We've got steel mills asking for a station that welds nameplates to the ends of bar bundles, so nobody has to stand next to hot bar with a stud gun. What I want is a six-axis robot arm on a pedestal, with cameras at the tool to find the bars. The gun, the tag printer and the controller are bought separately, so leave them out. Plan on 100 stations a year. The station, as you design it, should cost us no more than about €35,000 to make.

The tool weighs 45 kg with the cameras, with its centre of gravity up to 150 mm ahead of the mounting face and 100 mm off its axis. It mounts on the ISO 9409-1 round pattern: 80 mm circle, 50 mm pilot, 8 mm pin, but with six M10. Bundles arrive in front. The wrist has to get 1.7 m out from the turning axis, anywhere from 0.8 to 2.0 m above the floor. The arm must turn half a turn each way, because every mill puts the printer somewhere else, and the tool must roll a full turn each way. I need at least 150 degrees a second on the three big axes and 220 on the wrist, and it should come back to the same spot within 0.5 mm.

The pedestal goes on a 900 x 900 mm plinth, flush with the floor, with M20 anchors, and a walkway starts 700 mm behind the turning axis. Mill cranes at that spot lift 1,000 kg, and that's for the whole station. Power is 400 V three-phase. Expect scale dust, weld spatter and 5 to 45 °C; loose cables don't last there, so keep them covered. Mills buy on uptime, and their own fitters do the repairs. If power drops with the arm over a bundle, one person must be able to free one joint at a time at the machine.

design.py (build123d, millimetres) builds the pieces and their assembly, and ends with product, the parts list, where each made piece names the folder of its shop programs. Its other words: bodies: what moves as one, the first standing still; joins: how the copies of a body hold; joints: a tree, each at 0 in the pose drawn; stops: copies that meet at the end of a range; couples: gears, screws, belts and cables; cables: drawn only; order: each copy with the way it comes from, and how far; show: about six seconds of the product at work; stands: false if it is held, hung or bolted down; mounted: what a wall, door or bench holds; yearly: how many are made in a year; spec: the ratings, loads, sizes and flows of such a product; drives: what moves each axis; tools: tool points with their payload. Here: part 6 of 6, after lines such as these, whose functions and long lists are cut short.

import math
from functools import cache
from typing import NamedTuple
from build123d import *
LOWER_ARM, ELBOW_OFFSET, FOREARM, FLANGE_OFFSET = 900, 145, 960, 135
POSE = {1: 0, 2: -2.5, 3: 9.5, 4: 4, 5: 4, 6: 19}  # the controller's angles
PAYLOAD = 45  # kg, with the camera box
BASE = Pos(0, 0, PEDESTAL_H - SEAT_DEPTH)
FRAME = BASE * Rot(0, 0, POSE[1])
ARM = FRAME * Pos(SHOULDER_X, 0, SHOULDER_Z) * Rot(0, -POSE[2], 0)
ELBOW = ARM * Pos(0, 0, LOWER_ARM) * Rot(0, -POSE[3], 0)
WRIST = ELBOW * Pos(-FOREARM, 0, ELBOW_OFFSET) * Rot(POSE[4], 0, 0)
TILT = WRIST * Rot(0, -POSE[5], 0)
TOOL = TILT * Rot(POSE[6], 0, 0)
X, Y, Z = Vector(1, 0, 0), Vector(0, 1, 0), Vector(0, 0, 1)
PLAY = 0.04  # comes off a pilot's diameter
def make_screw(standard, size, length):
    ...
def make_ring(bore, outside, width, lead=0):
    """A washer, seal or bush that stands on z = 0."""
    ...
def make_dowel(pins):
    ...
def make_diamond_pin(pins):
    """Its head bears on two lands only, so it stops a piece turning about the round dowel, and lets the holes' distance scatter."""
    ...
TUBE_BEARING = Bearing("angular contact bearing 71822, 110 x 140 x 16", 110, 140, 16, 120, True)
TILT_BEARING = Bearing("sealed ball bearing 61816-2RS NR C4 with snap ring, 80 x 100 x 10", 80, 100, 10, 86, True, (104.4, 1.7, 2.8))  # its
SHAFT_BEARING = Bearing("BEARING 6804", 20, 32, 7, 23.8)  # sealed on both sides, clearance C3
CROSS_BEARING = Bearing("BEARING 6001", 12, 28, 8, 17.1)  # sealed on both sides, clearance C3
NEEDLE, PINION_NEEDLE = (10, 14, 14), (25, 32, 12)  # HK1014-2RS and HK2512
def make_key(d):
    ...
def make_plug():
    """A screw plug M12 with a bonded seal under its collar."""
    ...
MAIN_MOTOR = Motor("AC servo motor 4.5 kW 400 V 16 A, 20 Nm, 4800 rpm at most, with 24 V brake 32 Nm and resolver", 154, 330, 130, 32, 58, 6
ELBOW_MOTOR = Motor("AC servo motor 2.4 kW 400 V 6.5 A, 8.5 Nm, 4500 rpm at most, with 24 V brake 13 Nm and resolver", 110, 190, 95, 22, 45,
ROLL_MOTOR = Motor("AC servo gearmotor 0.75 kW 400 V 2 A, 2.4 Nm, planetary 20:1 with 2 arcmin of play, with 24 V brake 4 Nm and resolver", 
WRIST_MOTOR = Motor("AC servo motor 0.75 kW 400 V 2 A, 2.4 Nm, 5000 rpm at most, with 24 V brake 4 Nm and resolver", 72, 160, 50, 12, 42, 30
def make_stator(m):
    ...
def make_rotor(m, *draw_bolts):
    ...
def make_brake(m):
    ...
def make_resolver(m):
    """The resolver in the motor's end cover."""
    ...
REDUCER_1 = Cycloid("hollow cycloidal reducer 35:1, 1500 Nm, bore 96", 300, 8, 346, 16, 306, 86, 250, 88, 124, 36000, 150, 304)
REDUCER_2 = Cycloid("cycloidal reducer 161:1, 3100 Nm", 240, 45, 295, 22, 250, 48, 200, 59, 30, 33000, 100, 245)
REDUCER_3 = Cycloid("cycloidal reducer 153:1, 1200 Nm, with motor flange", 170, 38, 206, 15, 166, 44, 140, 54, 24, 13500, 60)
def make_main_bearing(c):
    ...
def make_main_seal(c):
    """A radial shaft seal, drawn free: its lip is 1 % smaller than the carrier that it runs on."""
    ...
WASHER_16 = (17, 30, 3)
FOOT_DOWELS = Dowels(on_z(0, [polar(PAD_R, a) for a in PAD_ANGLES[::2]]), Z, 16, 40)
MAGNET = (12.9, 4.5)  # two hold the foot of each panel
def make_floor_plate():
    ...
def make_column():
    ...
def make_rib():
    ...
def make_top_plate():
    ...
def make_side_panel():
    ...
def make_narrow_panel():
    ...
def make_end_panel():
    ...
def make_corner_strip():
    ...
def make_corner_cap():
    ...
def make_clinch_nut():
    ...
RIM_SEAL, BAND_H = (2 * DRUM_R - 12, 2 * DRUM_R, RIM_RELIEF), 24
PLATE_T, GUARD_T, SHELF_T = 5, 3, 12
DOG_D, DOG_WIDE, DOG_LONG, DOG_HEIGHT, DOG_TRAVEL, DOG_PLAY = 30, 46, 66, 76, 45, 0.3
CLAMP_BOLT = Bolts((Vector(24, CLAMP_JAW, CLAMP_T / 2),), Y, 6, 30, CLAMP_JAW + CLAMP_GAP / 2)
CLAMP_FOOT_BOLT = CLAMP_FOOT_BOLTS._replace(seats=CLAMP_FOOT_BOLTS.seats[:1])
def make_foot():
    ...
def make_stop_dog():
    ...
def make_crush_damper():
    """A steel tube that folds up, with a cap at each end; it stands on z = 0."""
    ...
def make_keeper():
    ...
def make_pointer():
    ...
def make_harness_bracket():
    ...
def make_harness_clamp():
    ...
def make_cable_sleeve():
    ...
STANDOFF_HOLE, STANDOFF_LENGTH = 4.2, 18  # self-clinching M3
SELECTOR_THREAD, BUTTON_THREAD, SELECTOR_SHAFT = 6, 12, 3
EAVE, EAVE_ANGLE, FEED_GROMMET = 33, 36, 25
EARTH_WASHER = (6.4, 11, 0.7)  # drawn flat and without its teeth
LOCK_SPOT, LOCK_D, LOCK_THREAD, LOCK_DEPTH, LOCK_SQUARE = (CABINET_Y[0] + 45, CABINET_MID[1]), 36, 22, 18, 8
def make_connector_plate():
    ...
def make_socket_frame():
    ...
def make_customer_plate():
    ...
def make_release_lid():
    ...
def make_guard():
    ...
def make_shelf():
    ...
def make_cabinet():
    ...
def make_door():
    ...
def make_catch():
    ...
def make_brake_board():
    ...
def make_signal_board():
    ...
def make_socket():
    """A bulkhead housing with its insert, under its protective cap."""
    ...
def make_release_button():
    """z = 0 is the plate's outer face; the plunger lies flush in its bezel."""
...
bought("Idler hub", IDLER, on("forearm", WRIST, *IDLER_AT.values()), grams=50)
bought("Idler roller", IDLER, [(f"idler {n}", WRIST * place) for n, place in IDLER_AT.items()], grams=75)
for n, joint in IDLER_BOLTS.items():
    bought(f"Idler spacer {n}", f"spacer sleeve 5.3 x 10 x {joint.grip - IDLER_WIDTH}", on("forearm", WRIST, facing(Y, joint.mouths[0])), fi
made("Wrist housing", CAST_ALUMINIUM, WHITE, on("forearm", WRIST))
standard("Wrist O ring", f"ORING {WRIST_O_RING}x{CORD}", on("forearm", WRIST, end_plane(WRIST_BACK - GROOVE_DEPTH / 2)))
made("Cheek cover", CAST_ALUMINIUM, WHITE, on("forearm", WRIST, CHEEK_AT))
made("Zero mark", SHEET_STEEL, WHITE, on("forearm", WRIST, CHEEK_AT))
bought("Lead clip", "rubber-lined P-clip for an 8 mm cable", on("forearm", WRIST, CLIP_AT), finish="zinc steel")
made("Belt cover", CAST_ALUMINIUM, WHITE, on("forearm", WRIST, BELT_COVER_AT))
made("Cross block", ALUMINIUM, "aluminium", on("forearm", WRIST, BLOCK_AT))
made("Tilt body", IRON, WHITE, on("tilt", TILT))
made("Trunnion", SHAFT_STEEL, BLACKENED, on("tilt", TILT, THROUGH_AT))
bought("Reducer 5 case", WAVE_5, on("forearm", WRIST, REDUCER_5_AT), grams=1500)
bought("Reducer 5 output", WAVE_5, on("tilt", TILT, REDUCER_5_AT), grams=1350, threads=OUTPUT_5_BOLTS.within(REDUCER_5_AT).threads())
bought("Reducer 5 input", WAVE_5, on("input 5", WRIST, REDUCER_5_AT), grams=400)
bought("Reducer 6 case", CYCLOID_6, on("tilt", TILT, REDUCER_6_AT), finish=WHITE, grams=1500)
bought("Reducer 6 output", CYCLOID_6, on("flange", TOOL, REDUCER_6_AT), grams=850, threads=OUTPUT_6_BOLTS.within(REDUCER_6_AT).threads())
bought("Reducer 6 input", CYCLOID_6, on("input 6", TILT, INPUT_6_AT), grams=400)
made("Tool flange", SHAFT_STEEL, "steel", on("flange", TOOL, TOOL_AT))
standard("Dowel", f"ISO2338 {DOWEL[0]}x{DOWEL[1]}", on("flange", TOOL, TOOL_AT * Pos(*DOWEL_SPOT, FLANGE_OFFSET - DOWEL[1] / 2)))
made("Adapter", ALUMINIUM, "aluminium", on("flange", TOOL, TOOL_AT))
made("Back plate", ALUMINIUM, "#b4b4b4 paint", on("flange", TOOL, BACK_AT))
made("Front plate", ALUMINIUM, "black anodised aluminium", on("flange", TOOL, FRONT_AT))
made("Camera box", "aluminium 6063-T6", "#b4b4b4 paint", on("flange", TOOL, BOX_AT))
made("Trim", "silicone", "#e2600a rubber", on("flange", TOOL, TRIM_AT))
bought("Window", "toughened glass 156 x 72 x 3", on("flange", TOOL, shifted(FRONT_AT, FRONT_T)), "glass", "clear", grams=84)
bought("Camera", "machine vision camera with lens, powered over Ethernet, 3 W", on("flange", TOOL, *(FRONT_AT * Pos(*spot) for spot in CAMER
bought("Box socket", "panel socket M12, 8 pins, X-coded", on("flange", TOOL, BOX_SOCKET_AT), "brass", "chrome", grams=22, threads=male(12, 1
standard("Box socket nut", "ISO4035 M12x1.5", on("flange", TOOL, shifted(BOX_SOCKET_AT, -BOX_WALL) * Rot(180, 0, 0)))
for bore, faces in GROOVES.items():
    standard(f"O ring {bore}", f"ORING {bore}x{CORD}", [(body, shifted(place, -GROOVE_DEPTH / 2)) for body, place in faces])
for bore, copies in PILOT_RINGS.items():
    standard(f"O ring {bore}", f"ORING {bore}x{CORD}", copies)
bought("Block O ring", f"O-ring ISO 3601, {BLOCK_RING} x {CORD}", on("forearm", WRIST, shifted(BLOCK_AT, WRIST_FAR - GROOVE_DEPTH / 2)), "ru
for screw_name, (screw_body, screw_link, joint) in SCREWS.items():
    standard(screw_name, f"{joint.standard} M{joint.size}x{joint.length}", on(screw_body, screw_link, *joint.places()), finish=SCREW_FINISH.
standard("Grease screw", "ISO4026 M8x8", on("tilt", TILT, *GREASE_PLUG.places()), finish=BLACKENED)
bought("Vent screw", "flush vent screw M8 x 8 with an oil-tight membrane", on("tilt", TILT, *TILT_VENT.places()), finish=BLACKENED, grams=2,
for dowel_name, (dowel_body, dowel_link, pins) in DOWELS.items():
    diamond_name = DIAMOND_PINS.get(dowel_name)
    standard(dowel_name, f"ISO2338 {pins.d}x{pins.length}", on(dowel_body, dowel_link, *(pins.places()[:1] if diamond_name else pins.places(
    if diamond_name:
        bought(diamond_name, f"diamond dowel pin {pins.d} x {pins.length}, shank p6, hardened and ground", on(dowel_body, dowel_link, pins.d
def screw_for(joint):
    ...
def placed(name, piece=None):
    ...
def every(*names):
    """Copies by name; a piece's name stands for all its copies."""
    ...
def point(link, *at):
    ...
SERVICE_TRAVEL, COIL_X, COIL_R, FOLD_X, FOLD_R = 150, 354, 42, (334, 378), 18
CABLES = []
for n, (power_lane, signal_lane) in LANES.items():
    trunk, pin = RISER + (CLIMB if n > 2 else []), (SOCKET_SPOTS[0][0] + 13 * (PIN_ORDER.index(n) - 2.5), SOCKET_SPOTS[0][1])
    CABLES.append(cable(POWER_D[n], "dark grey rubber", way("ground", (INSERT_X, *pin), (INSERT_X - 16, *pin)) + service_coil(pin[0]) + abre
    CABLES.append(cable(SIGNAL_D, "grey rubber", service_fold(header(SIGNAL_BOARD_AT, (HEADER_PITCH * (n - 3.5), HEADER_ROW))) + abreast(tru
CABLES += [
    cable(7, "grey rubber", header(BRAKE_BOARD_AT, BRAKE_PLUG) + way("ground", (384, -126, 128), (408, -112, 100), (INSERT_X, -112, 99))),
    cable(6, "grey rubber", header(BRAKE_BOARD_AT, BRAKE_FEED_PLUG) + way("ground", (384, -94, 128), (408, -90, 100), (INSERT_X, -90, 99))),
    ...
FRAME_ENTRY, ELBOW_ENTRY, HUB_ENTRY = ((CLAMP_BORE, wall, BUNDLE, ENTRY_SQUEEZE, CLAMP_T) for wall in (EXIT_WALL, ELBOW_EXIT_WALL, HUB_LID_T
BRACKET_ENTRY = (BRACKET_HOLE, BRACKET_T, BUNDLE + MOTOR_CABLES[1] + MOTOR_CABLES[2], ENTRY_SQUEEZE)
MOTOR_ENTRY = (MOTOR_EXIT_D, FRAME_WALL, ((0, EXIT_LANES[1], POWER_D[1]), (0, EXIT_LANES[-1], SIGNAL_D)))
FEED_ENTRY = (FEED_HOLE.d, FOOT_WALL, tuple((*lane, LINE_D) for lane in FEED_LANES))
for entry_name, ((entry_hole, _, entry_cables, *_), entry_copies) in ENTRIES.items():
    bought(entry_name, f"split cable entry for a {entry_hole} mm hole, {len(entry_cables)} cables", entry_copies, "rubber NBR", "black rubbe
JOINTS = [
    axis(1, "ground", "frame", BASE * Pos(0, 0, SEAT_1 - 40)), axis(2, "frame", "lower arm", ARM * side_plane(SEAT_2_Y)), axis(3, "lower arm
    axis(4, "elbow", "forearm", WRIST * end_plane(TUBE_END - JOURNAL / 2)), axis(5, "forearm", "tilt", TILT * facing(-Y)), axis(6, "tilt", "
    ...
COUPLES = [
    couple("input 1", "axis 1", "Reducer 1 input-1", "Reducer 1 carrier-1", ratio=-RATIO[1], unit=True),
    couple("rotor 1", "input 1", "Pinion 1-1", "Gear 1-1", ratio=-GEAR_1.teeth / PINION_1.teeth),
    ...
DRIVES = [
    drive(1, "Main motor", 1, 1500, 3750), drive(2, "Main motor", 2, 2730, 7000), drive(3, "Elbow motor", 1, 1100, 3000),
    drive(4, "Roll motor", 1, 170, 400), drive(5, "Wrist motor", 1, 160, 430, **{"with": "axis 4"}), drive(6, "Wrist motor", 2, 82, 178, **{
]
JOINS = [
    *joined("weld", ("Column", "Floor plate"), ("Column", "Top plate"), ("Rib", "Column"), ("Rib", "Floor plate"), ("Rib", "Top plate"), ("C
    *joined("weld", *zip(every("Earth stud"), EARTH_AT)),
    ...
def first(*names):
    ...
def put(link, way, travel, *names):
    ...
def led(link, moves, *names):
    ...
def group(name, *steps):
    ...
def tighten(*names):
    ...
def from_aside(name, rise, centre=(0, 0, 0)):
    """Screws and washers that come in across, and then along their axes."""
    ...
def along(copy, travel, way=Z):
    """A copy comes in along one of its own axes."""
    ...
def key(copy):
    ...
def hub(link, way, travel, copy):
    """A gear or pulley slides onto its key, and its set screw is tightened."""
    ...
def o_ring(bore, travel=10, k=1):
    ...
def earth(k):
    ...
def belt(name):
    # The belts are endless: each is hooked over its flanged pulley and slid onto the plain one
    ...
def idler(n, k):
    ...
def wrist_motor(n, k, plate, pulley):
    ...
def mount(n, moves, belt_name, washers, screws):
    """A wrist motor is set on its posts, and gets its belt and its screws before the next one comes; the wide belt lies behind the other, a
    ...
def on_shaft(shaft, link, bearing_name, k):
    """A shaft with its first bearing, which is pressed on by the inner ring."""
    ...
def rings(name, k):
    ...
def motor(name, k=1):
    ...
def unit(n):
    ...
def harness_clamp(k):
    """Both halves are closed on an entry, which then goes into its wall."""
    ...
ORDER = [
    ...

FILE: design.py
    group("motor plate", first("Motor plate"), put(ELBOW, X, 20, "Shaft seal-1", "Post", "Long post"), *tighten("Post foot screw")),
    group("pinion sleeve", first("Pinion sleeve"), put(ELBOW, X, 70, "Pinion bearing")), group("gear 4", first("Gear 4"), put(ELBOW, Z, 40, "@pinion sleeve")),
    group("forearm", first("Nose"), put(ELBOW, X, 80, "Motor plate dowel", "Motor plate diamond pin"), put(ELBOW, X, 80, *rings("Tube bearing", 1)), put(ELBOW, -X, 50, *rings("Tube bearing", 2)), put(ELBOW, -X, 30, "Tube seal"), put(ELBOW, -X, 220, "Forearm tube"),
          put(ELBOW, X, 70, "Tube shim"), put(ELBOW, X, 70, "@gear 4"), *tighten("Gear 4 screw"), put(WRIST, -X, 700, "@shafts"), put(WRIST, X, 110, *rings("Shaft bearing", 2)), put(WRIST, X, 110, "Shaft seal-2"),
          put(ELBOW, X, 80, "@motor plate"), *tighten("Motor plate screw", "Pinion sleeve screw"), key("Key 20-2"), *hub(WRIST, X, 70, "Wide pulley 20-1"), put(WRIST, X, 50, "Thrust bearing-2"), key("Key 10-2"), *hub(WRIST, X, 50, "Pulley 10-1"), along("Oil plug-4", 20), along("Relief plug-3", 20)),
    group("motor 4", first(*motor("Roll motor")), o_ring(ROLL_MOTOR.o_ring, 60), put(ELBOW, -X, 60, "Pinion 4"), *tighten("Pinion 4 screw")),
    wrist_motor(5, 1, "Near belt plate", "Wide pulley 12-2"), wrist_motor(6, 2, "Far belt plate", "Pulley 12-2"),
    group("motor 3", first(*motor("Elbow motor")), o_ring(ELBOW_MOTOR.o_ring, 60)),
    group("upper arm", first("Elbow housing"), put(ELBOW, Y, 20, "Outlet"), led(ELBOW, [-Y * 70, X * 350], "Outlet nut"), put(ELBOW, -X, 20, "Nose dowel", "Nose diamond pin"), put(ELBOW, -X, 100, "@forearm"),
          *from_aside("Nose bolt", 76, WRIST.position), led(ELBOW, [X * 125, SEAM_WAY * 330], "@motor 4"), led(ELBOW, [X * 400], "Motor 4 screw"), *tighten("Access screw, thread lock"),
          *mount(5, [X * 55], "Wide elbow belt", every("Post washer")[:3], "Post screw"), *mount(6, [X * 55, -Y * 36, X * 25, -Z * 100], "Elbow belt", every("Post washer")[3:], "Long post screw"),
          put(ELBOW, Y, 120, *unit(3)), *tighten("Case 3 bolt"), put(ELBOW, -Y, 260, "Oil plug-8"), put(ELBOW, -Y, 260, "@motor 3"), *tighten("Motor 3 screw", "Input 3 bolt"), o_ring(REDUCER_3.carrier_ring), *harness_clamp(4)),
    put(ARM, -Y, 60, "@upper arm"), *tighten("Carrier 3 bolt"), put(ARM, Y, 100, "Oil plug-2", "Oil plug-3"),
    group("reducer 6", first(*unit(6)), o_ring(CASE_6_RING, -40), *hub(TILT, X, 40, "Mitre gear 12-3")),
    on_shaft("Cross sleeve", TILT, "Shaft bearing", 3),
    group("trunnion", first("Trunnion"), o_ring(TRUNNION_RING, -20), put(TILT, -Y, 90, "@cross sleeve"), put(TILT, Y, 50, *rings("Shaft bearing", 4)), put(TILT, Y, 20, "Needle bearing-4"), key("Key 20-3"), *hub(TILT, -Y, 40, "Mitre gear 20-2")),
    group("through shaft", first("Through shaft"), key("Key 10-3")), group("reducer 5", first(*unit(5)), o_ring(OUTPUT_5_RING), put(WRIST, Y, 60, "@through shaft")),
    group("wrist", first("Wrist housing"), put(WRIST, -X, 220, "Tilt body"), put(WRIST, -Y, 250, "@reducer 5"), *tighten("Case 5 screw", "Output 5 bolt"), put(TILT, -X, 120, "@reducer 6"), *tighten("Case 6 screw"),
          put(WRIST, Y, 70, *rings("Tilt bearing", 1)), put(WRIST, Y, 130, "@trunnion"), *tighten("Trunnion screw"), *(along(copy, 30) for copy in every("Grease screw", "Vent screw")), put(WRIST, X, 10, "Wrist O ring")),
    put(WRIST, -X, 100, "@wrist"), *(led(WRIST, [X * 32, Z * math.copysign(200, seat.Z)], copy) for copy, seat in zip(every("Wrist bolt"), WRIST_BOLTS.seats)),
    on_shaft("Cross shaft 5", WRIST, "Cross bearing", 1), on_shaft("Cross shaft 6", WRIST, "Cross bearing", 3),
    group("cross block", first("Cross block"), put(WRIST, -Y, 110, "@cross shaft 5"), put(WRIST, -Y, 110, "@cross shaft 6"), put(WRIST, Y, 60, *rings("Cross bearing", 2)), put(WRIST, Y, 60, *rings("Cross bearing", 4)),
          key("Key 12-1"), key("Key 12-3"), *hub(WRIST, -Y, 40, "Mitre gear 12-1"), *hub(WRIST, -Y, 40, "Mitre gear 12-2")),
    put(WRIST, Y, 10, "Block O ring"), put(WRIST, Y, 90, "@cross block"), *tighten("Block screw"),
    key("Key 20-4"), key("Key 12-2"), key("Key 12-4"), *hub(WRIST, Y, 50, "Pulley 20-1"), *hub(WRIST, Y, 50, "Pulley 12-1"), belt("Wrist belt 6"), *idler(6, 2),
    key("Key 10-4"), *hub(WRIST, Y, 30, "Wide pulley 10-1"), *hub(WRIST, Y, 30, "Wide pulley 12-1"), belt("Wrist belt 5"), *idler(5, 1),
    put(WRIST, Y, 60, "Belt cover"), put(WRIST, -Y, 30, "Cheek cover", "Zero mark"), put(WRIST, Z, 20, "Lead clip"), *tighten("Belt cover screw", "Cheek screw", "Mark screw", "Clip screw"), put(WRIST, -Y, 30, "Vent plug"),
    put(TOOL, -X, 20, "Tool flange"), *tighten("Flange screw"), put(TOOL, -X, 20, "Dowel"),
    *tighten("Earth screw"), *(led(BASE, [-Y * 14, X * 80], f"Earth {part}-4") for part in ("lug", "washer", "nut")),
    group("connector plate", first("Connector plate"), *earth(1), put(BASE, X, 30, "Standoff"), put(BASE, -X, 30, "Brake board", "Signal board"), *tighten("Board screw"), put(BASE, X, 20, "Socket frame"), put(BASE, X, 40, "Socket", "Signal socket"), *tighten("Socket screw"),
          put(BASE, X, 30, "Release button"), put(BASE, -X, 40, "Button nut", "Selector", "Battery"), put(BASE, X, 30, "Selector nut"), put(BASE, X, 30, "Selector knob"), *tighten("Pack screw")),
    put(BASE, X, SERVICE_TRAVEL, "@connector plate"), *tighten("Plate screw"), put(BASE, X, 40, "Customer plate", "Release lid"), *tighten("Customer screw", "Lid screw"),
    put(FRAME, -Y, 100, "Hatch"), *tighten("Hatch screw"), put(FRAME, -Y, 60, "Neck", "Hatch cap"), *tighten("Neck screw"),
    *(step for k, lid in enumerate(("Lower hub lid", "Upper hub lid")) for step in (group(lid.lower(), first(lid), put(ARM, -Y, 10, f"Lid nut-{2 * k + 1}", f"Lid nut-{2 * k + 2}")), put(ARM, Y, 20, f"@{lid.lower()}"), *harness_clamp(k + 2))),
    *tighten("Lower lid screw", "Upper lid screw"),
    put(ELBOW, SEAM_WAY, 320, "Elbow cover"), *tighten("Cover screw"),
    led(BASE, [Z * 3, X * 320], "Guard"), put(BASE, Z, 15, "Guard grommet"), put(BASE, Z, 30, "Shelf"), *tighten("Roof screw", "Shelf screw"),

    group("cabinet", first("Cabinet"), put(BASE, X, 20, "Catch"), put(BASE, Y, 20, "Hinge pin"), *earth(2), put(BASE, -X, 10, "Rail nut"), put(BASE, -X, 20, "Gland"), put(BASE, X, 150, "Gland nut")),
    put(BASE, Z, 30, "@cabinet"), *tighten("Cabinet screw"), put(BASE, X, 150, "Rail"), *tighten("Rail screw"), put(BASE, X, 150, "Supply", "Breaker", "Terminals", "Network unit", "Release battery"),
    group("door", first("Door"), put(BASE, Y, 20, "Hinge eye"), *earth(3), put(BASE, -X, 20, "Door gasket"), put(BASE, X, 30, "Lock body", "Lock spindle"), put(BASE, -X, 30, "Lock nut"), put(BASE, -X, 20, "Lock cam"), *tighten("Cam screw")),
    led(BASE, [Z * 24, X * 60], "@door"),
    put(TOOL, -X, 20, "Adapter"), *tighten("Adapter bolt"), put(TOOL, -X, 20, "Stem dowel", "Stem diamond pin"), put(TOOL, -X, 20, "Back plate"), *tighten("Stem screw"),
    group("camera box", first("Camera box"), put(TOOL, X, 10, "Trim"), put(TOOL, Y, 20, "Box socket"), led(TOOL, [-Y * 15, X * 60], "Box socket nut")),
    put(TOOL, -X, 30, "@camera box"),
    group("cameras", first("Front plate"), put(TOOL, X, 20, "Camera"), *tighten("Camera screw"), put(TOOL, -X, 10, "Window")),
    put(TOOL, -X, 150, "@cameras"), *tighten("Near box screw", "Far box screw"),
]


def pose(seconds, *angles):
    return {"move": {f"axis {n}": angle - POSE[n] for n, angle in enumerate(angles, 1)}, "seconds": seconds}


if __name__ == "__main__":
    assembly = Compound(children=[
        *placed("Floor plate", make_floor_plate()),  # Floor plate
        *placed("Column", make_column()),  # Column
        *placed("Rib", make_rib()),  # Rib
        *placed("Top plate", make_top_plate()),  # Top plate
        *placed("Side panel", make_side_panel()),  # Side panel
        *placed("Narrow panel", make_narrow_panel()),  # Narrow panel
        *placed("End panel", make_end_panel()),  # End panel
        *placed("Front corner", make_corner_strip()),  # Front corner
        *placed("Rear corner", make_corner_strip()),  # Rear corner
        *placed("Corner cap", make_corner_cap()),  # Corner cap
        *placed("Panel nut", make_clinch_nut()),  # Panel nut
        *placed("Panel magnet", make_ring(0, *MAGNET, 0.3)),  # Panel magnet
        *placed("Foot", make_foot()),  # Foot
        *placed("Foot washer", make_ring(*WASHER_16)),  # Foot washer
        *placed("Cable sleeve", make_cable_sleeve()),  # Cable sleeve
        *placed("Rim seal", make_ring(*RIM_SEAL)),  # Rim seal
        *placed("Stop dog", make_stop_dog()),  # Stop dog
        *placed("Keeper", make_keeper()),  # Keeper
        *placed("Crush damper", make_crush_damper()),  # Crush damper
        *placed("Sync pointer", make_pointer()),  # Sync pointer
        *placed("Harness bracket", make_harness_bracket()),  # Harness bracket
        *placed("Connector plate", make_connector_plate()),  # Connector plate
        *placed("Socket frame", make_socket_frame()),  # Socket frame
        *placed("Customer plate", make_customer_plate()),  # Customer plate
        *placed("Release lid", make_release_lid()),  # Release lid
        *placed("Socket", make_socket()),  # Socket
        *placed("Signal socket", make_socket()),  # Signal socket
        *placed("Standoff", make_ring(3, STANDOFF_HOLE, STANDOFF_LENGTH)),  # Standoff
        *placed("Brake board", make_brake_board()),  # Brake board
        *placed("Signal board", make_signal_board()),  # Signal board
        *placed("Release button", make_release_button()),  # Release button
        *placed("Button nut", make_nut(BUTTON_THREAD, 14, 2)),  # Button nut
        *placed("Selector", make_selector()),  # Selector
        *placed("Selector nut", make_nut(SELECTOR_THREAD, 9, 2)),  # Selector nut
        *placed("Selector knob", make_selector_knob()),  # Selector knob
        *placed("Battery", make_battery()),  # Battery
        *placed("Guard", make_guard()),  # Guard
        *placed("Guard grommet", make_grommet(FEED_GROMMET, GUARD_T)),  # Guard grommet
        *placed("Shelf", make_shelf()),  # Shelf
        *placed("Cabinet", make_cabinet()),  # Cabinet
        *placed("Catch", make_catch()),  # Catch
        *placed("Door", make_door()),  # Door
        *placed("Door gasket", make_door_gasket()),  # Door gasket
        *placed("Hinge pin", make_hinge_pin()),  # Hinge pin
        *placed("Hinge eye", make_hinge_eye()),  # Hinge eye
        *placed("Lock body", make_lock_body()),  # Lock body
        *placed("Lock spindle", make_lock_spindle()),  # Lock spindle
        *placed("Lock cam", make_lock_cam()),  # Lock cam
        *placed("Lock nut", make_nut(LOCK_THREAD, 27, 5)),  # Lock nut
        *placed("Rail nut", make_clinch_nut()),  # Rail nut
        *placed("Rail", make_rail()),  # Rail
        *placed("Supply", rail_unit(*SUPPLY)),  # Supply
        *placed("Breaker", rail_unit(*BREAKER)),  # Breaker
        *placed("Terminals", rail_unit(*TERMINALS)),  # Terminals
        *placed("Network unit", rail_unit(*NETWORK)),  # Network unit
        *placed("Release battery", rail_unit(*BACKUP)),  # Release battery
        *placed("Gland", make_gland()),  # Gland
        *placed("Gland nut", make_nut(12, 18, 6)),  # Gland nut
        *placed("Outlet", make_box_socket()),  # Outlet
        *placed("Outlet nut", make_nut(12, 18, 6)),  # Outlet nut
        *placed("Earth stud", make_earth_stud()),  # Earth stud
        *placed("Earth lug", make_earth_lug()),  # Earth lug
        *placed("Earth washer", make_ring(*EARTH_WASHER)),  # Earth washer
        *placed("Earth nut", make_nut(6, 10, 5.2)),  # Earth nut
        *placed("Frame", make_frame()),  # Frame
        *placed("Reducer 1 case", make_case_1()),  # Reducer 1 case
        *placed("Reducer 1 carrier", make_carrier_1()),  # Reducer 1 carrier
        *placed("Reducer 1 input", make_input_1()),  # Reducer 1 input
        *placed("Reducer 1 bearing", make_main_bearing(REDUCER_1)),  # Reducer 1 bearing
        *placed("Reducer 1 seal", make_main_seal(REDUCER_1)),  # Reducer 1 seal
        *placed("Gear 1", make_gear_1()),  # Gear 1
        *placed("Pinion 1", make_pinion_1()),  # Pinion 1
        *placed("Deck seal", make_ring(*DECK_SEAL)),  # Deck seal
        *placed("Main motor stator", make_stator(MAIN_MOTOR)),  # Main motor stator
        *placed("Main motor brake", make_brake(MAIN_MOTOR)),  # Main motor brake
        *placed("Main motor resolver", make_resolver(MAIN_MOTOR)),  # Main motor resolver
        *placed("Main motor rotor", make_rotor(MAIN_MOTOR, INPUT_2_BOLT)),  # Main motor rotor
        *placed("Stop pin", make_stop_pin()),  # Stop pin
        *placed("Hatch", make_hatch()),  # Hatch
        *placed("Neck", make_neck()),  # Neck
        *placed("Hatch cap", make_hatch_cap()),  # Hatch cap
        *placed("Oil plug", make_plug()),  # Oil plug
        *placed("Relief plug", make_plug()),  # Relief plug
        *placed("Vent plug", make_plug()),  # Vent plug
        *placed("Reducer 2 case", make_case_2()),  # Reducer 2 case
        *placed("Reducer 2 carrier", make_carrier_2()),  # Reducer 2 carrier
        *placed("Reducer 2 input", make_input_2()),  # Reducer 2 input
        *placed("Reducer 2 bearing", make_main_bearing(REDUCER_2)),  # Reducer 2 bearing
        *placed("Reducer 2 seal", make_main_seal(REDUCER_2)),  # Reducer 2 seal
        *placed("Lower arm", make_lower_arm()),  # Lower arm
        *placed("Lower hub lid", make_hub_2_lid()),  # Lower hub lid
        *placed("Upper hub lid", make_hub_3_lid()),  # Upper hub lid
        *placed("Grommet", make_cable_entry(*HUB_ENTRY)),  # Grommet
        *placed("Damper", make_damper()),  # Damper
        *placed("Damper sleeve", make_ring(*DAMPER_SLEEVE, 0.3)),  # Damper sleeve
        *placed("Harness hanger", make_hanger()),  # Harness hanger
        *placed("Lid nut", make_clinch_nut()),  # Lid nut
        *placed("Harness clamp", make_harness_clamp()),  # Harness clamp
        *placed("Clamp screw", screw_for(CLAMP_BOLT)),  # Clamp screw
        *placed("Clamp foot screw", screw_for(CLAMP_FOOT_BOLT)),  # Clamp foot screw
        *placed("Elbow housing", make_elbow_housing()),  # Elbow housing
        *placed("Elbow cover", make_elbow_cover()),  # Elbow cover
        *placed("Reducer 3 case", make_case_3()),  # Reducer 3 case
        *placed("Reducer 3 carrier", make_carrier_3()),  # Reducer 3 carrier
        *placed("Reducer 3 input", make_input_3()),  # Reducer 3 input
        *placed("Reducer 3 bearing", make_main_bearing(REDUCER_3)),  # Reducer 3 bearing
        *placed("Reducer 3 seal", make_main_seal(REDUCER_3)),  # Reducer 3 seal
        *placed("Elbow motor stator", make_stator(ELBOW_MOTOR)),  # Elbow motor stator
        *placed("Elbow motor brake", make_brake(ELBOW_MOTOR)),  # Elbow motor brake
        *placed("Elbow motor resolver", make_resolver(ELBOW_MOTOR)),  # Elbow motor resolver
        *placed("Elbow motor rotor", make_rotor(ELBOW_MOTOR, INPUT_3_BOLT)),  # Elbow motor rotor
        *placed("Roll motor stator", make_stator(ROLL_MOTOR)),  # Roll motor stator
        *placed("Roll motor brake", make_brake(ROLL_MOTOR)),  # Roll motor brake
        *placed("Roll motor resolver", make_resolver(ROLL_MOTOR)),  # Roll motor resolver
        *placed("Roll motor rotor", make_rotor(ROLL_MOTOR)),  # Roll motor rotor
        *placed("Wrist motor stator", make_stator(WRIST_MOTOR)),  # Wrist motor stator
        *placed("Wrist motor brake", make_brake(WRIST_MOTOR)),  # Wrist motor brake
        *placed("Wrist motor resolver", make_resolver(WRIST_MOTOR)),  # Wrist motor resolver
        *placed("Wrist motor rotor", make_rotor(WRIST_MOTOR)),  # Wrist motor rotor
        *placed("Nose", make_nose()),  # Nose
        *placed("Motor plate", make_motor_plate()),  # Motor plate
        *placed("Near belt plate", make_belt_plate(-1)),  # Near belt plate
        *placed("Far belt plate", make_belt_plate(1)),  # Far belt plate
        *placed("Post washer", make_ring(*WASHER_6)),  # Post washer
        *placed("Post", make_post(-1)),  # Post
        *placed("Long post", make_post(1)),  # Long post
        *placed("Tube seal", make_ring(*TUBE_SEAL)),  # Tube seal
        *placed("Shaft seal", make_ring(*SHAFT_SEAL)),  # Shaft seal
        *placed("Tube bearing inner", TUBE_BEARING.inner()),  # Tube bearing inner
        *placed("Tube bearing outer", TUBE_BEARING.outer()),  # Tube bearing outer
        *placed("Forearm tube", make_forearm_tube()),  # Forearm tube
        *placed("Tube shim", make_ring(*TUBE_SHIM)),  # Tube shim
        *placed("Gear 4", make_gear_4()),  # Gear 4
        *placed("Pinion 4", make_pinion_4()),  # Pinion 4
        *placed("Pinion sleeve", make_pinion_sleeve()),  # Pinion sleeve
        *placed("Pinion bearing", make_ring(PINION_NEEDLE[0] + PLAY, *PINION_NEEDLE[1:], 0.3)),  # Pinion bearing
        *placed("Outer shaft", make_outer_shaft()),  # Outer shaft
        *placed("Outer shaft tail", make_outer_tail()),  # Outer shaft tail
        *placed("Inner shaft", make_inner_shaft()),  # Inner shaft
        *placed("Cross shaft 5", make_cross_shaft_5()),  # Cross shaft 5
        *placed("Cross shaft 6", make_cross_shaft_6()),  # Cross shaft 6
        *placed("Cross sleeve", make_cross_sleeve()),  # Cross sleeve
        *placed("Through shaft", make_through_shaft()),  # Through shaft
        *placed("Shaft bearing inner", SHAFT_BEARING.inner()),  # Shaft bearing inner
        *placed("Shaft bearing outer", SHAFT_BEARING.outer()),  # Shaft bearing outer
        *placed("Cross bearing inner", CROSS_BEARING.inner()),  # Cross bearing inner
        *placed("Cross bearing outer", CROSS_BEARING.outer()),  # Cross bearing outer
        *placed("Tilt bearing inner", TILT_BEARING.inner()),  # Tilt bearing inner
        *placed("Tilt bearing outer", TILT_BEARING.outer()),  # Tilt bearing outer
        *placed("Needle bearing", make_ring(NEEDLE[0] + PLAY, *NEEDLE[1:], 0.3)),  # Needle bearing
        *placed("Thrust bearing", make_ring(*THRUST_BEARING, 0.3)),  # Thrust bearing
        *placed("Key 20", make_key(20)),  # Key 20
        *placed("Key 12", make_key(12)),  # Key 12
        *placed("Key 10", make_key(10)),  # Key 10
        *placed("Mitre gear 20", make_mitre(20)),  # Mitre gear 20
        *placed("Mitre gear 12", make_mitre(12)),  # Mitre gear 12
        *placed("Mitre gear 10", make_mitre(10)),  # Mitre gear 10
        *placed("Pulley 20", make_pulley(20, PULLEY_WIDTH)),  # Pulley 20
        *placed("Pulley 12", make_pulley(12, PULLEY_WIDTH)),  # Pulley 12
        *placed("Pulley 10", make_pulley(10, PULLEY_WIDTH)),  # Pulley 10
        *placed("Wide pulley 20", make_pulley(20, WIDE_PULLEY)),  # Wide pulley 20
        *placed("Wide pulley 12", make_pulley(12, WIDE_PULLEY)),  # Wide pulley 12
        *placed("Wide pulley 10", make_pulley(10, WIDE_PULLEY)),  # Wide pulley 10
        *placed("Mitre screw", make_screw("ISO4026", 4, 6)),  # Mitre screw
        *placed("Pulley screw", make_screw("ISO4026", 4, 8)),  # Pulley screw
        *placed("Elbow belt", make_belt(ELBOW_BELT, PULLEY_WIDTH)),  # Elbow belt
        *placed("Wide elbow belt", make_belt(ELBOW_BELT, WIDE_PULLEY)),  # Wide elbow belt
        *placed("Wrist belt 5", make_belt(CROSS_5, WIDE_PULLEY, IDLERS[5])),  # Wrist belt 5
        *placed("Wrist belt 6", make_belt(CROSS_6, PULLEY_WIDTH, IDLERS[6])),  # Wrist belt 6
        *placed("Idler hub", make_idler_hub()),  # Idler hub
        *placed("Idler roller", make_idler_roller()),  # Idler roller
        *placed("Idler spacer 5", make_ring(5.3, 10, IDLER_BOLTS[5].grip - IDLER_WIDTH)),  # Idler spacer 5
        *placed("Idler spacer 6", make_ring(5.3, 10, IDLER_BOLTS[6].grip - IDLER_WIDTH)),  # Idler spacer 6
        *placed("Wrist housing", make_wrist_housing()),  # Wrist housing
        *placed("Wrist O ring", make_o_ring(WRIST_O_RING)),  # Wrist O ring
        *placed("Cheek cover", make_cheek_cover()),  # Cheek cover
        *placed("Zero mark", make_zero_mark()),  # Zero mark
        *placed("Lead clip", make_clip()),  # Lead clip
        *placed("Belt cover", make_belt_cover()),  # Belt cover
        *placed("Cross block", make_cross_block()),  # Cross block
        *placed("Tilt body", make_tilt_body()),  # Tilt body
        *placed("Trunnion", make_trunnion()),  # Trunnion
        *placed("Grease screw", make_screw("ISO4026", 8, 8)),  # Grease screw
        *placed("Vent screw", make_screw("ISO4026", 8, 8)),  # Vent screw
        *placed("Reducer 5 case", make_wave_case_5()),  # Reducer 5 case
        *placed("Reducer 5 output", make_wave_output_5()),  # Reducer 5 output
        *placed("Reducer 5 input", make_generator_5()),  # Reducer 5 input
        *placed("Reducer 6 case", make_case_6()),  # Reducer 6 case
        *placed("Reducer 6 output", make_output_6()),  # Reducer 6 output
        *placed("Reducer 6 input", make_input_6()),  # Reducer 6 input
        *placed("Tool flange", make_tool_flange()),  # Tool flange
        *placed("Dowel", make_ring(0, *DOWEL, 0.8)),  # Dowel
        *placed("Foot dowel", make_dowel(FOOT_DOWELS)),  # Foot dowel
        *placed("Nose dowel", make_dowel(NOSE_DOWELS)),  # Nose dowel
        *placed("Motor plate dowel", make_dowel(MOTOR_PLATE_DOWELS)),  # Motor plate dowel
        *placed("Stem dowel", make_dowel(STEM_DOWELS)),  # Stem dowel
        *placed("Nose diamond pin", make_diamond_pin(NOSE_DOWELS)),  # Nose diamond pin
        *placed("Motor plate diamond pin", make_diamond_pin(MOTOR_PLATE_DOWELS)),  # Motor plate diamond pin
        *placed("Stem diamond pin", make_diamond_pin(STEM_DOWELS)),  # Stem diamond pin
        *placed("Adapter", make_adapter()),  # Adapter
        *placed("Back plate", make_back_plate()),  # Back plate
        *placed("Front plate", make_front_plate()),  # Front plate
        *placed("Camera box", make_camera_box()),  # Camera box
        *placed("Trim", make_trim()),  # Trim
        *placed("Window", make_window()),  # Window
        *placed("Camera", make_camera()),  # Camera
        *placed("Box socket", make_box_socket()),  # Box socket
        *placed("Box socket nut", make_nut(12, 18, 6)),  # Box socket nut
        *placed("O ring 304", make_o_ring(304)),  # O ring 304
        *placed("O ring 150", make_o_ring(150)),  # O ring 150
        *placed("O ring 245", make_o_ring(245)),  # O ring 245
        *placed("O ring 100", make_o_ring(100)),  # O ring 100
        *placed("O ring 60", make_o_ring(60)),  # O ring 60
        *placed("O ring 136", make_o_ring(136)),  # O ring 136
        *placed("O ring 98", make_o_ring(98)),  # O ring 98
        *placed("O ring 49", make_o_ring(49)),  # O ring 49
        *placed("O ring 86", make_o_ring(86)),  # O ring 86
        *placed("O ring 55", make_o_ring(55)),  # O ring 55
        *placed("O ring 56", make_o_ring(56)),  # O ring 56
        *placed("O ring 80", make_o_ring(80)),  # O ring 80
        *placed("Block O ring", make_block_ring()),  # Block O ring
        *placed("Earth screw"),  # Earth screw
        *placed("Pinion 1 screw"),  # Pinion 1 screw
        *placed("Pinion 4 screw"),  # Pinion 4 screw
        *placed("Input 2 bolt"),  # Input 2 bolt
        *placed("Input 3 bolt"),  # Input 3 bolt
        *placed("Idler 5 screw"),  # Idler 5 screw
        *placed("Idler 6 screw"),  # Idler 6 screw
        *placed("Panel screw"),  # Panel screw
        *placed("Foot bolt"),  # Foot bolt
        *placed("Carrier 1 bolt"),  # Carrier 1 bolt
        *placed("Sleeve screw"),  # Sleeve screw

        *placed("Plate screw"),  # Plate screw
        *placed("Socket screw"),  # Socket screw
        *placed("Customer screw"),  # Customer screw
        *placed("Lid screw"),  # Lid screw
        *placed("Board screw"),  # Board screw
        *placed("Roof screw"),  # Roof screw
        *placed("Shelf screw"),  # Shelf screw
        *placed("Cabinet screw"),  # Cabinet screw
        *placed("Rail screw"),  # Rail screw
        *placed("Cam screw"),  # Cam screw
        *placed("Keeper screw"),  # Keeper screw
        *placed("Near crush screw"),  # Near crush screw
        *placed("Far crush screw"),  # Far crush screw
        *placed("Frame screw"),  # Frame screw
        *placed("Arm screw"),  # Arm screw
        *placed("Hanger screw"),  # Hanger screw
        *placed("Deck screw"),  # Deck screw
        *placed("Pack screw"),  # Pack screw
        *placed("Clip screw"),  # Clip screw
        *placed("Pointer 1 screw"),  # Pointer 1 screw
        *placed("Pointer 2 screw"),  # Pointer 2 screw
        *placed("Foot bracket screw"),  # Foot bracket screw
        *placed("Frame bracket screw"),  # Frame bracket screw
        *placed("Case 1 bolt"),  # Case 1 bolt
        *placed("Gear 1 screw"),  # Gear 1 screw
        *placed("Motor 1 screw"),  # Motor 1 screw
        *placed("Stop bolt"),  # Stop bolt
        *placed("Case 2 bolt"),  # Case 2 bolt
        *placed("Motor 2 screw"),  # Motor 2 screw
        *placed("Hatch screw"),  # Hatch screw
        *placed("Neck screw"),  # Neck screw
        *placed("Carrier 2 bolt"),  # Carrier 2 bolt
        *placed("Carrier 3 bolt"),  # Carrier 3 bolt
        *placed("Damper screw"),  # Damper screw
        *placed("Lower lid screw"),  # Lower lid screw
        *placed("Upper lid screw"),  # Upper lid screw
        *placed("Case 3 bolt"),  # Case 3 bolt
        *placed("Motor 3 screw"),  # Motor 3 screw
        *placed("Cover screw"),  # Cover screw
        *placed("Nose bolt"),  # Nose bolt
        *placed("Motor plate screw"),  # Motor plate screw
        *placed("Post screw"),  # Post screw
        *placed("Long post screw"),  # Long post screw
        *placed("Post foot screw"),  # Post foot screw
        *placed("Pinion sleeve screw"),  # Pinion sleeve screw
        *placed("Access screw, thread lock"),  # Access screw, thread lock
        *placed("Motor 4 screw"),  # Motor 4 screw
        *placed("Motor 5 screw"),  # Motor 5 screw
        *placed("Motor 6 screw"),  # Motor 6 screw
        *placed("Gear 4 screw"),  # Gear 4 screw
        *placed("Wrist bolt"),  # Wrist bolt
        *placed("Case 5 screw"),  # Case 5 screw
        *placed("Cheek screw"),  # Cheek screw
        *placed("Block screw"),  # Block screw
        *placed("Belt cover screw"),  # Belt cover screw
        *placed("Mark screw"),  # Mark screw
        *placed("Output 5 bolt"),  # Output 5 bolt
        *placed("Trunnion screw"),  # Trunnion screw
        *placed("Case 6 screw"),  # Case 6 screw
        *placed("Flange screw"),  # Flange screw
        *placed("Adapter bolt"),  # Adapter bolt
        *placed("Stem screw"),  # Stem screw
        *placed("Camera screw"),  # Camera screw
        *placed("Near box screw"),  # Near box screw
        *placed("Far box screw"),  # Far box screw
        *placed("Frame entry", make_cable_entry(*FRAME_ENTRY)),  # Frame entry
        *placed("Elbow entry", make_cable_entry(*ELBOW_ENTRY)),  # Elbow entry
        *placed("Bracket entry", make_cable_entry(*BRACKET_ENTRY)),  # Bracket entry
        *placed("Branch entry", make_cable_entry(*MOTOR_ENTRY)),  # Branch entry
        *placed("Feed entry", make_cable_entry(*FEED_ENTRY)),  # Feed entry
    ])

BODIES = {"ground": []}
for piece_name, piece_copies in COPIES.items():
    for copy_name, (copy_body, _) in zip(every(piece_name), piece_copies):
        BODIES.setdefault(copy_body, []).append(copy_name)

product = {
    "name": "Nameplate welding station: six-axis arm on a pedestal",
    "yearly": 100,
    "pieces": PIECES,
    "bodies": BODIES,
    "joins": JOINS,
    "joints": JOINTS,
    "couples": COUPLES,
    "stops": [{"joint": "stop dog", "at": end, "between": ["Stop dog-1", damper]} for end, damper in zip((-DOG_TRAVEL, DOG_TRAVEL), every("Crush damper"))],
    "drives": DRIVES,
    "tools": [{"on": "Tool flange-1", "at": point(TOOL, -FLANGE_OFFSET, 0, 0), "payload_kg": PAYLOAD}],
    "cables": CABLES,
    "order": ORDER,
    "show": [pose(1.2, 0, 25, 15, 0, -40, 0), pose(1.8, -100, 35, 25, 0, 30, 90), pose(2, 85, 40, -10, 90, -70, -120), pose(1.2, 30, 50, -20, -60, 60, 290), pose(1.4, *POSE.values())],
    "stands": False,
    "mounted": ["Floor plate-1"],
    "spec": {"grams": 435000 + 385000, "volts": 400, "loads": [{"on": "Tool flange-1", "newtons": round(9.81 * PAYLOAD), "way": [0, 0, -1]}]},
}
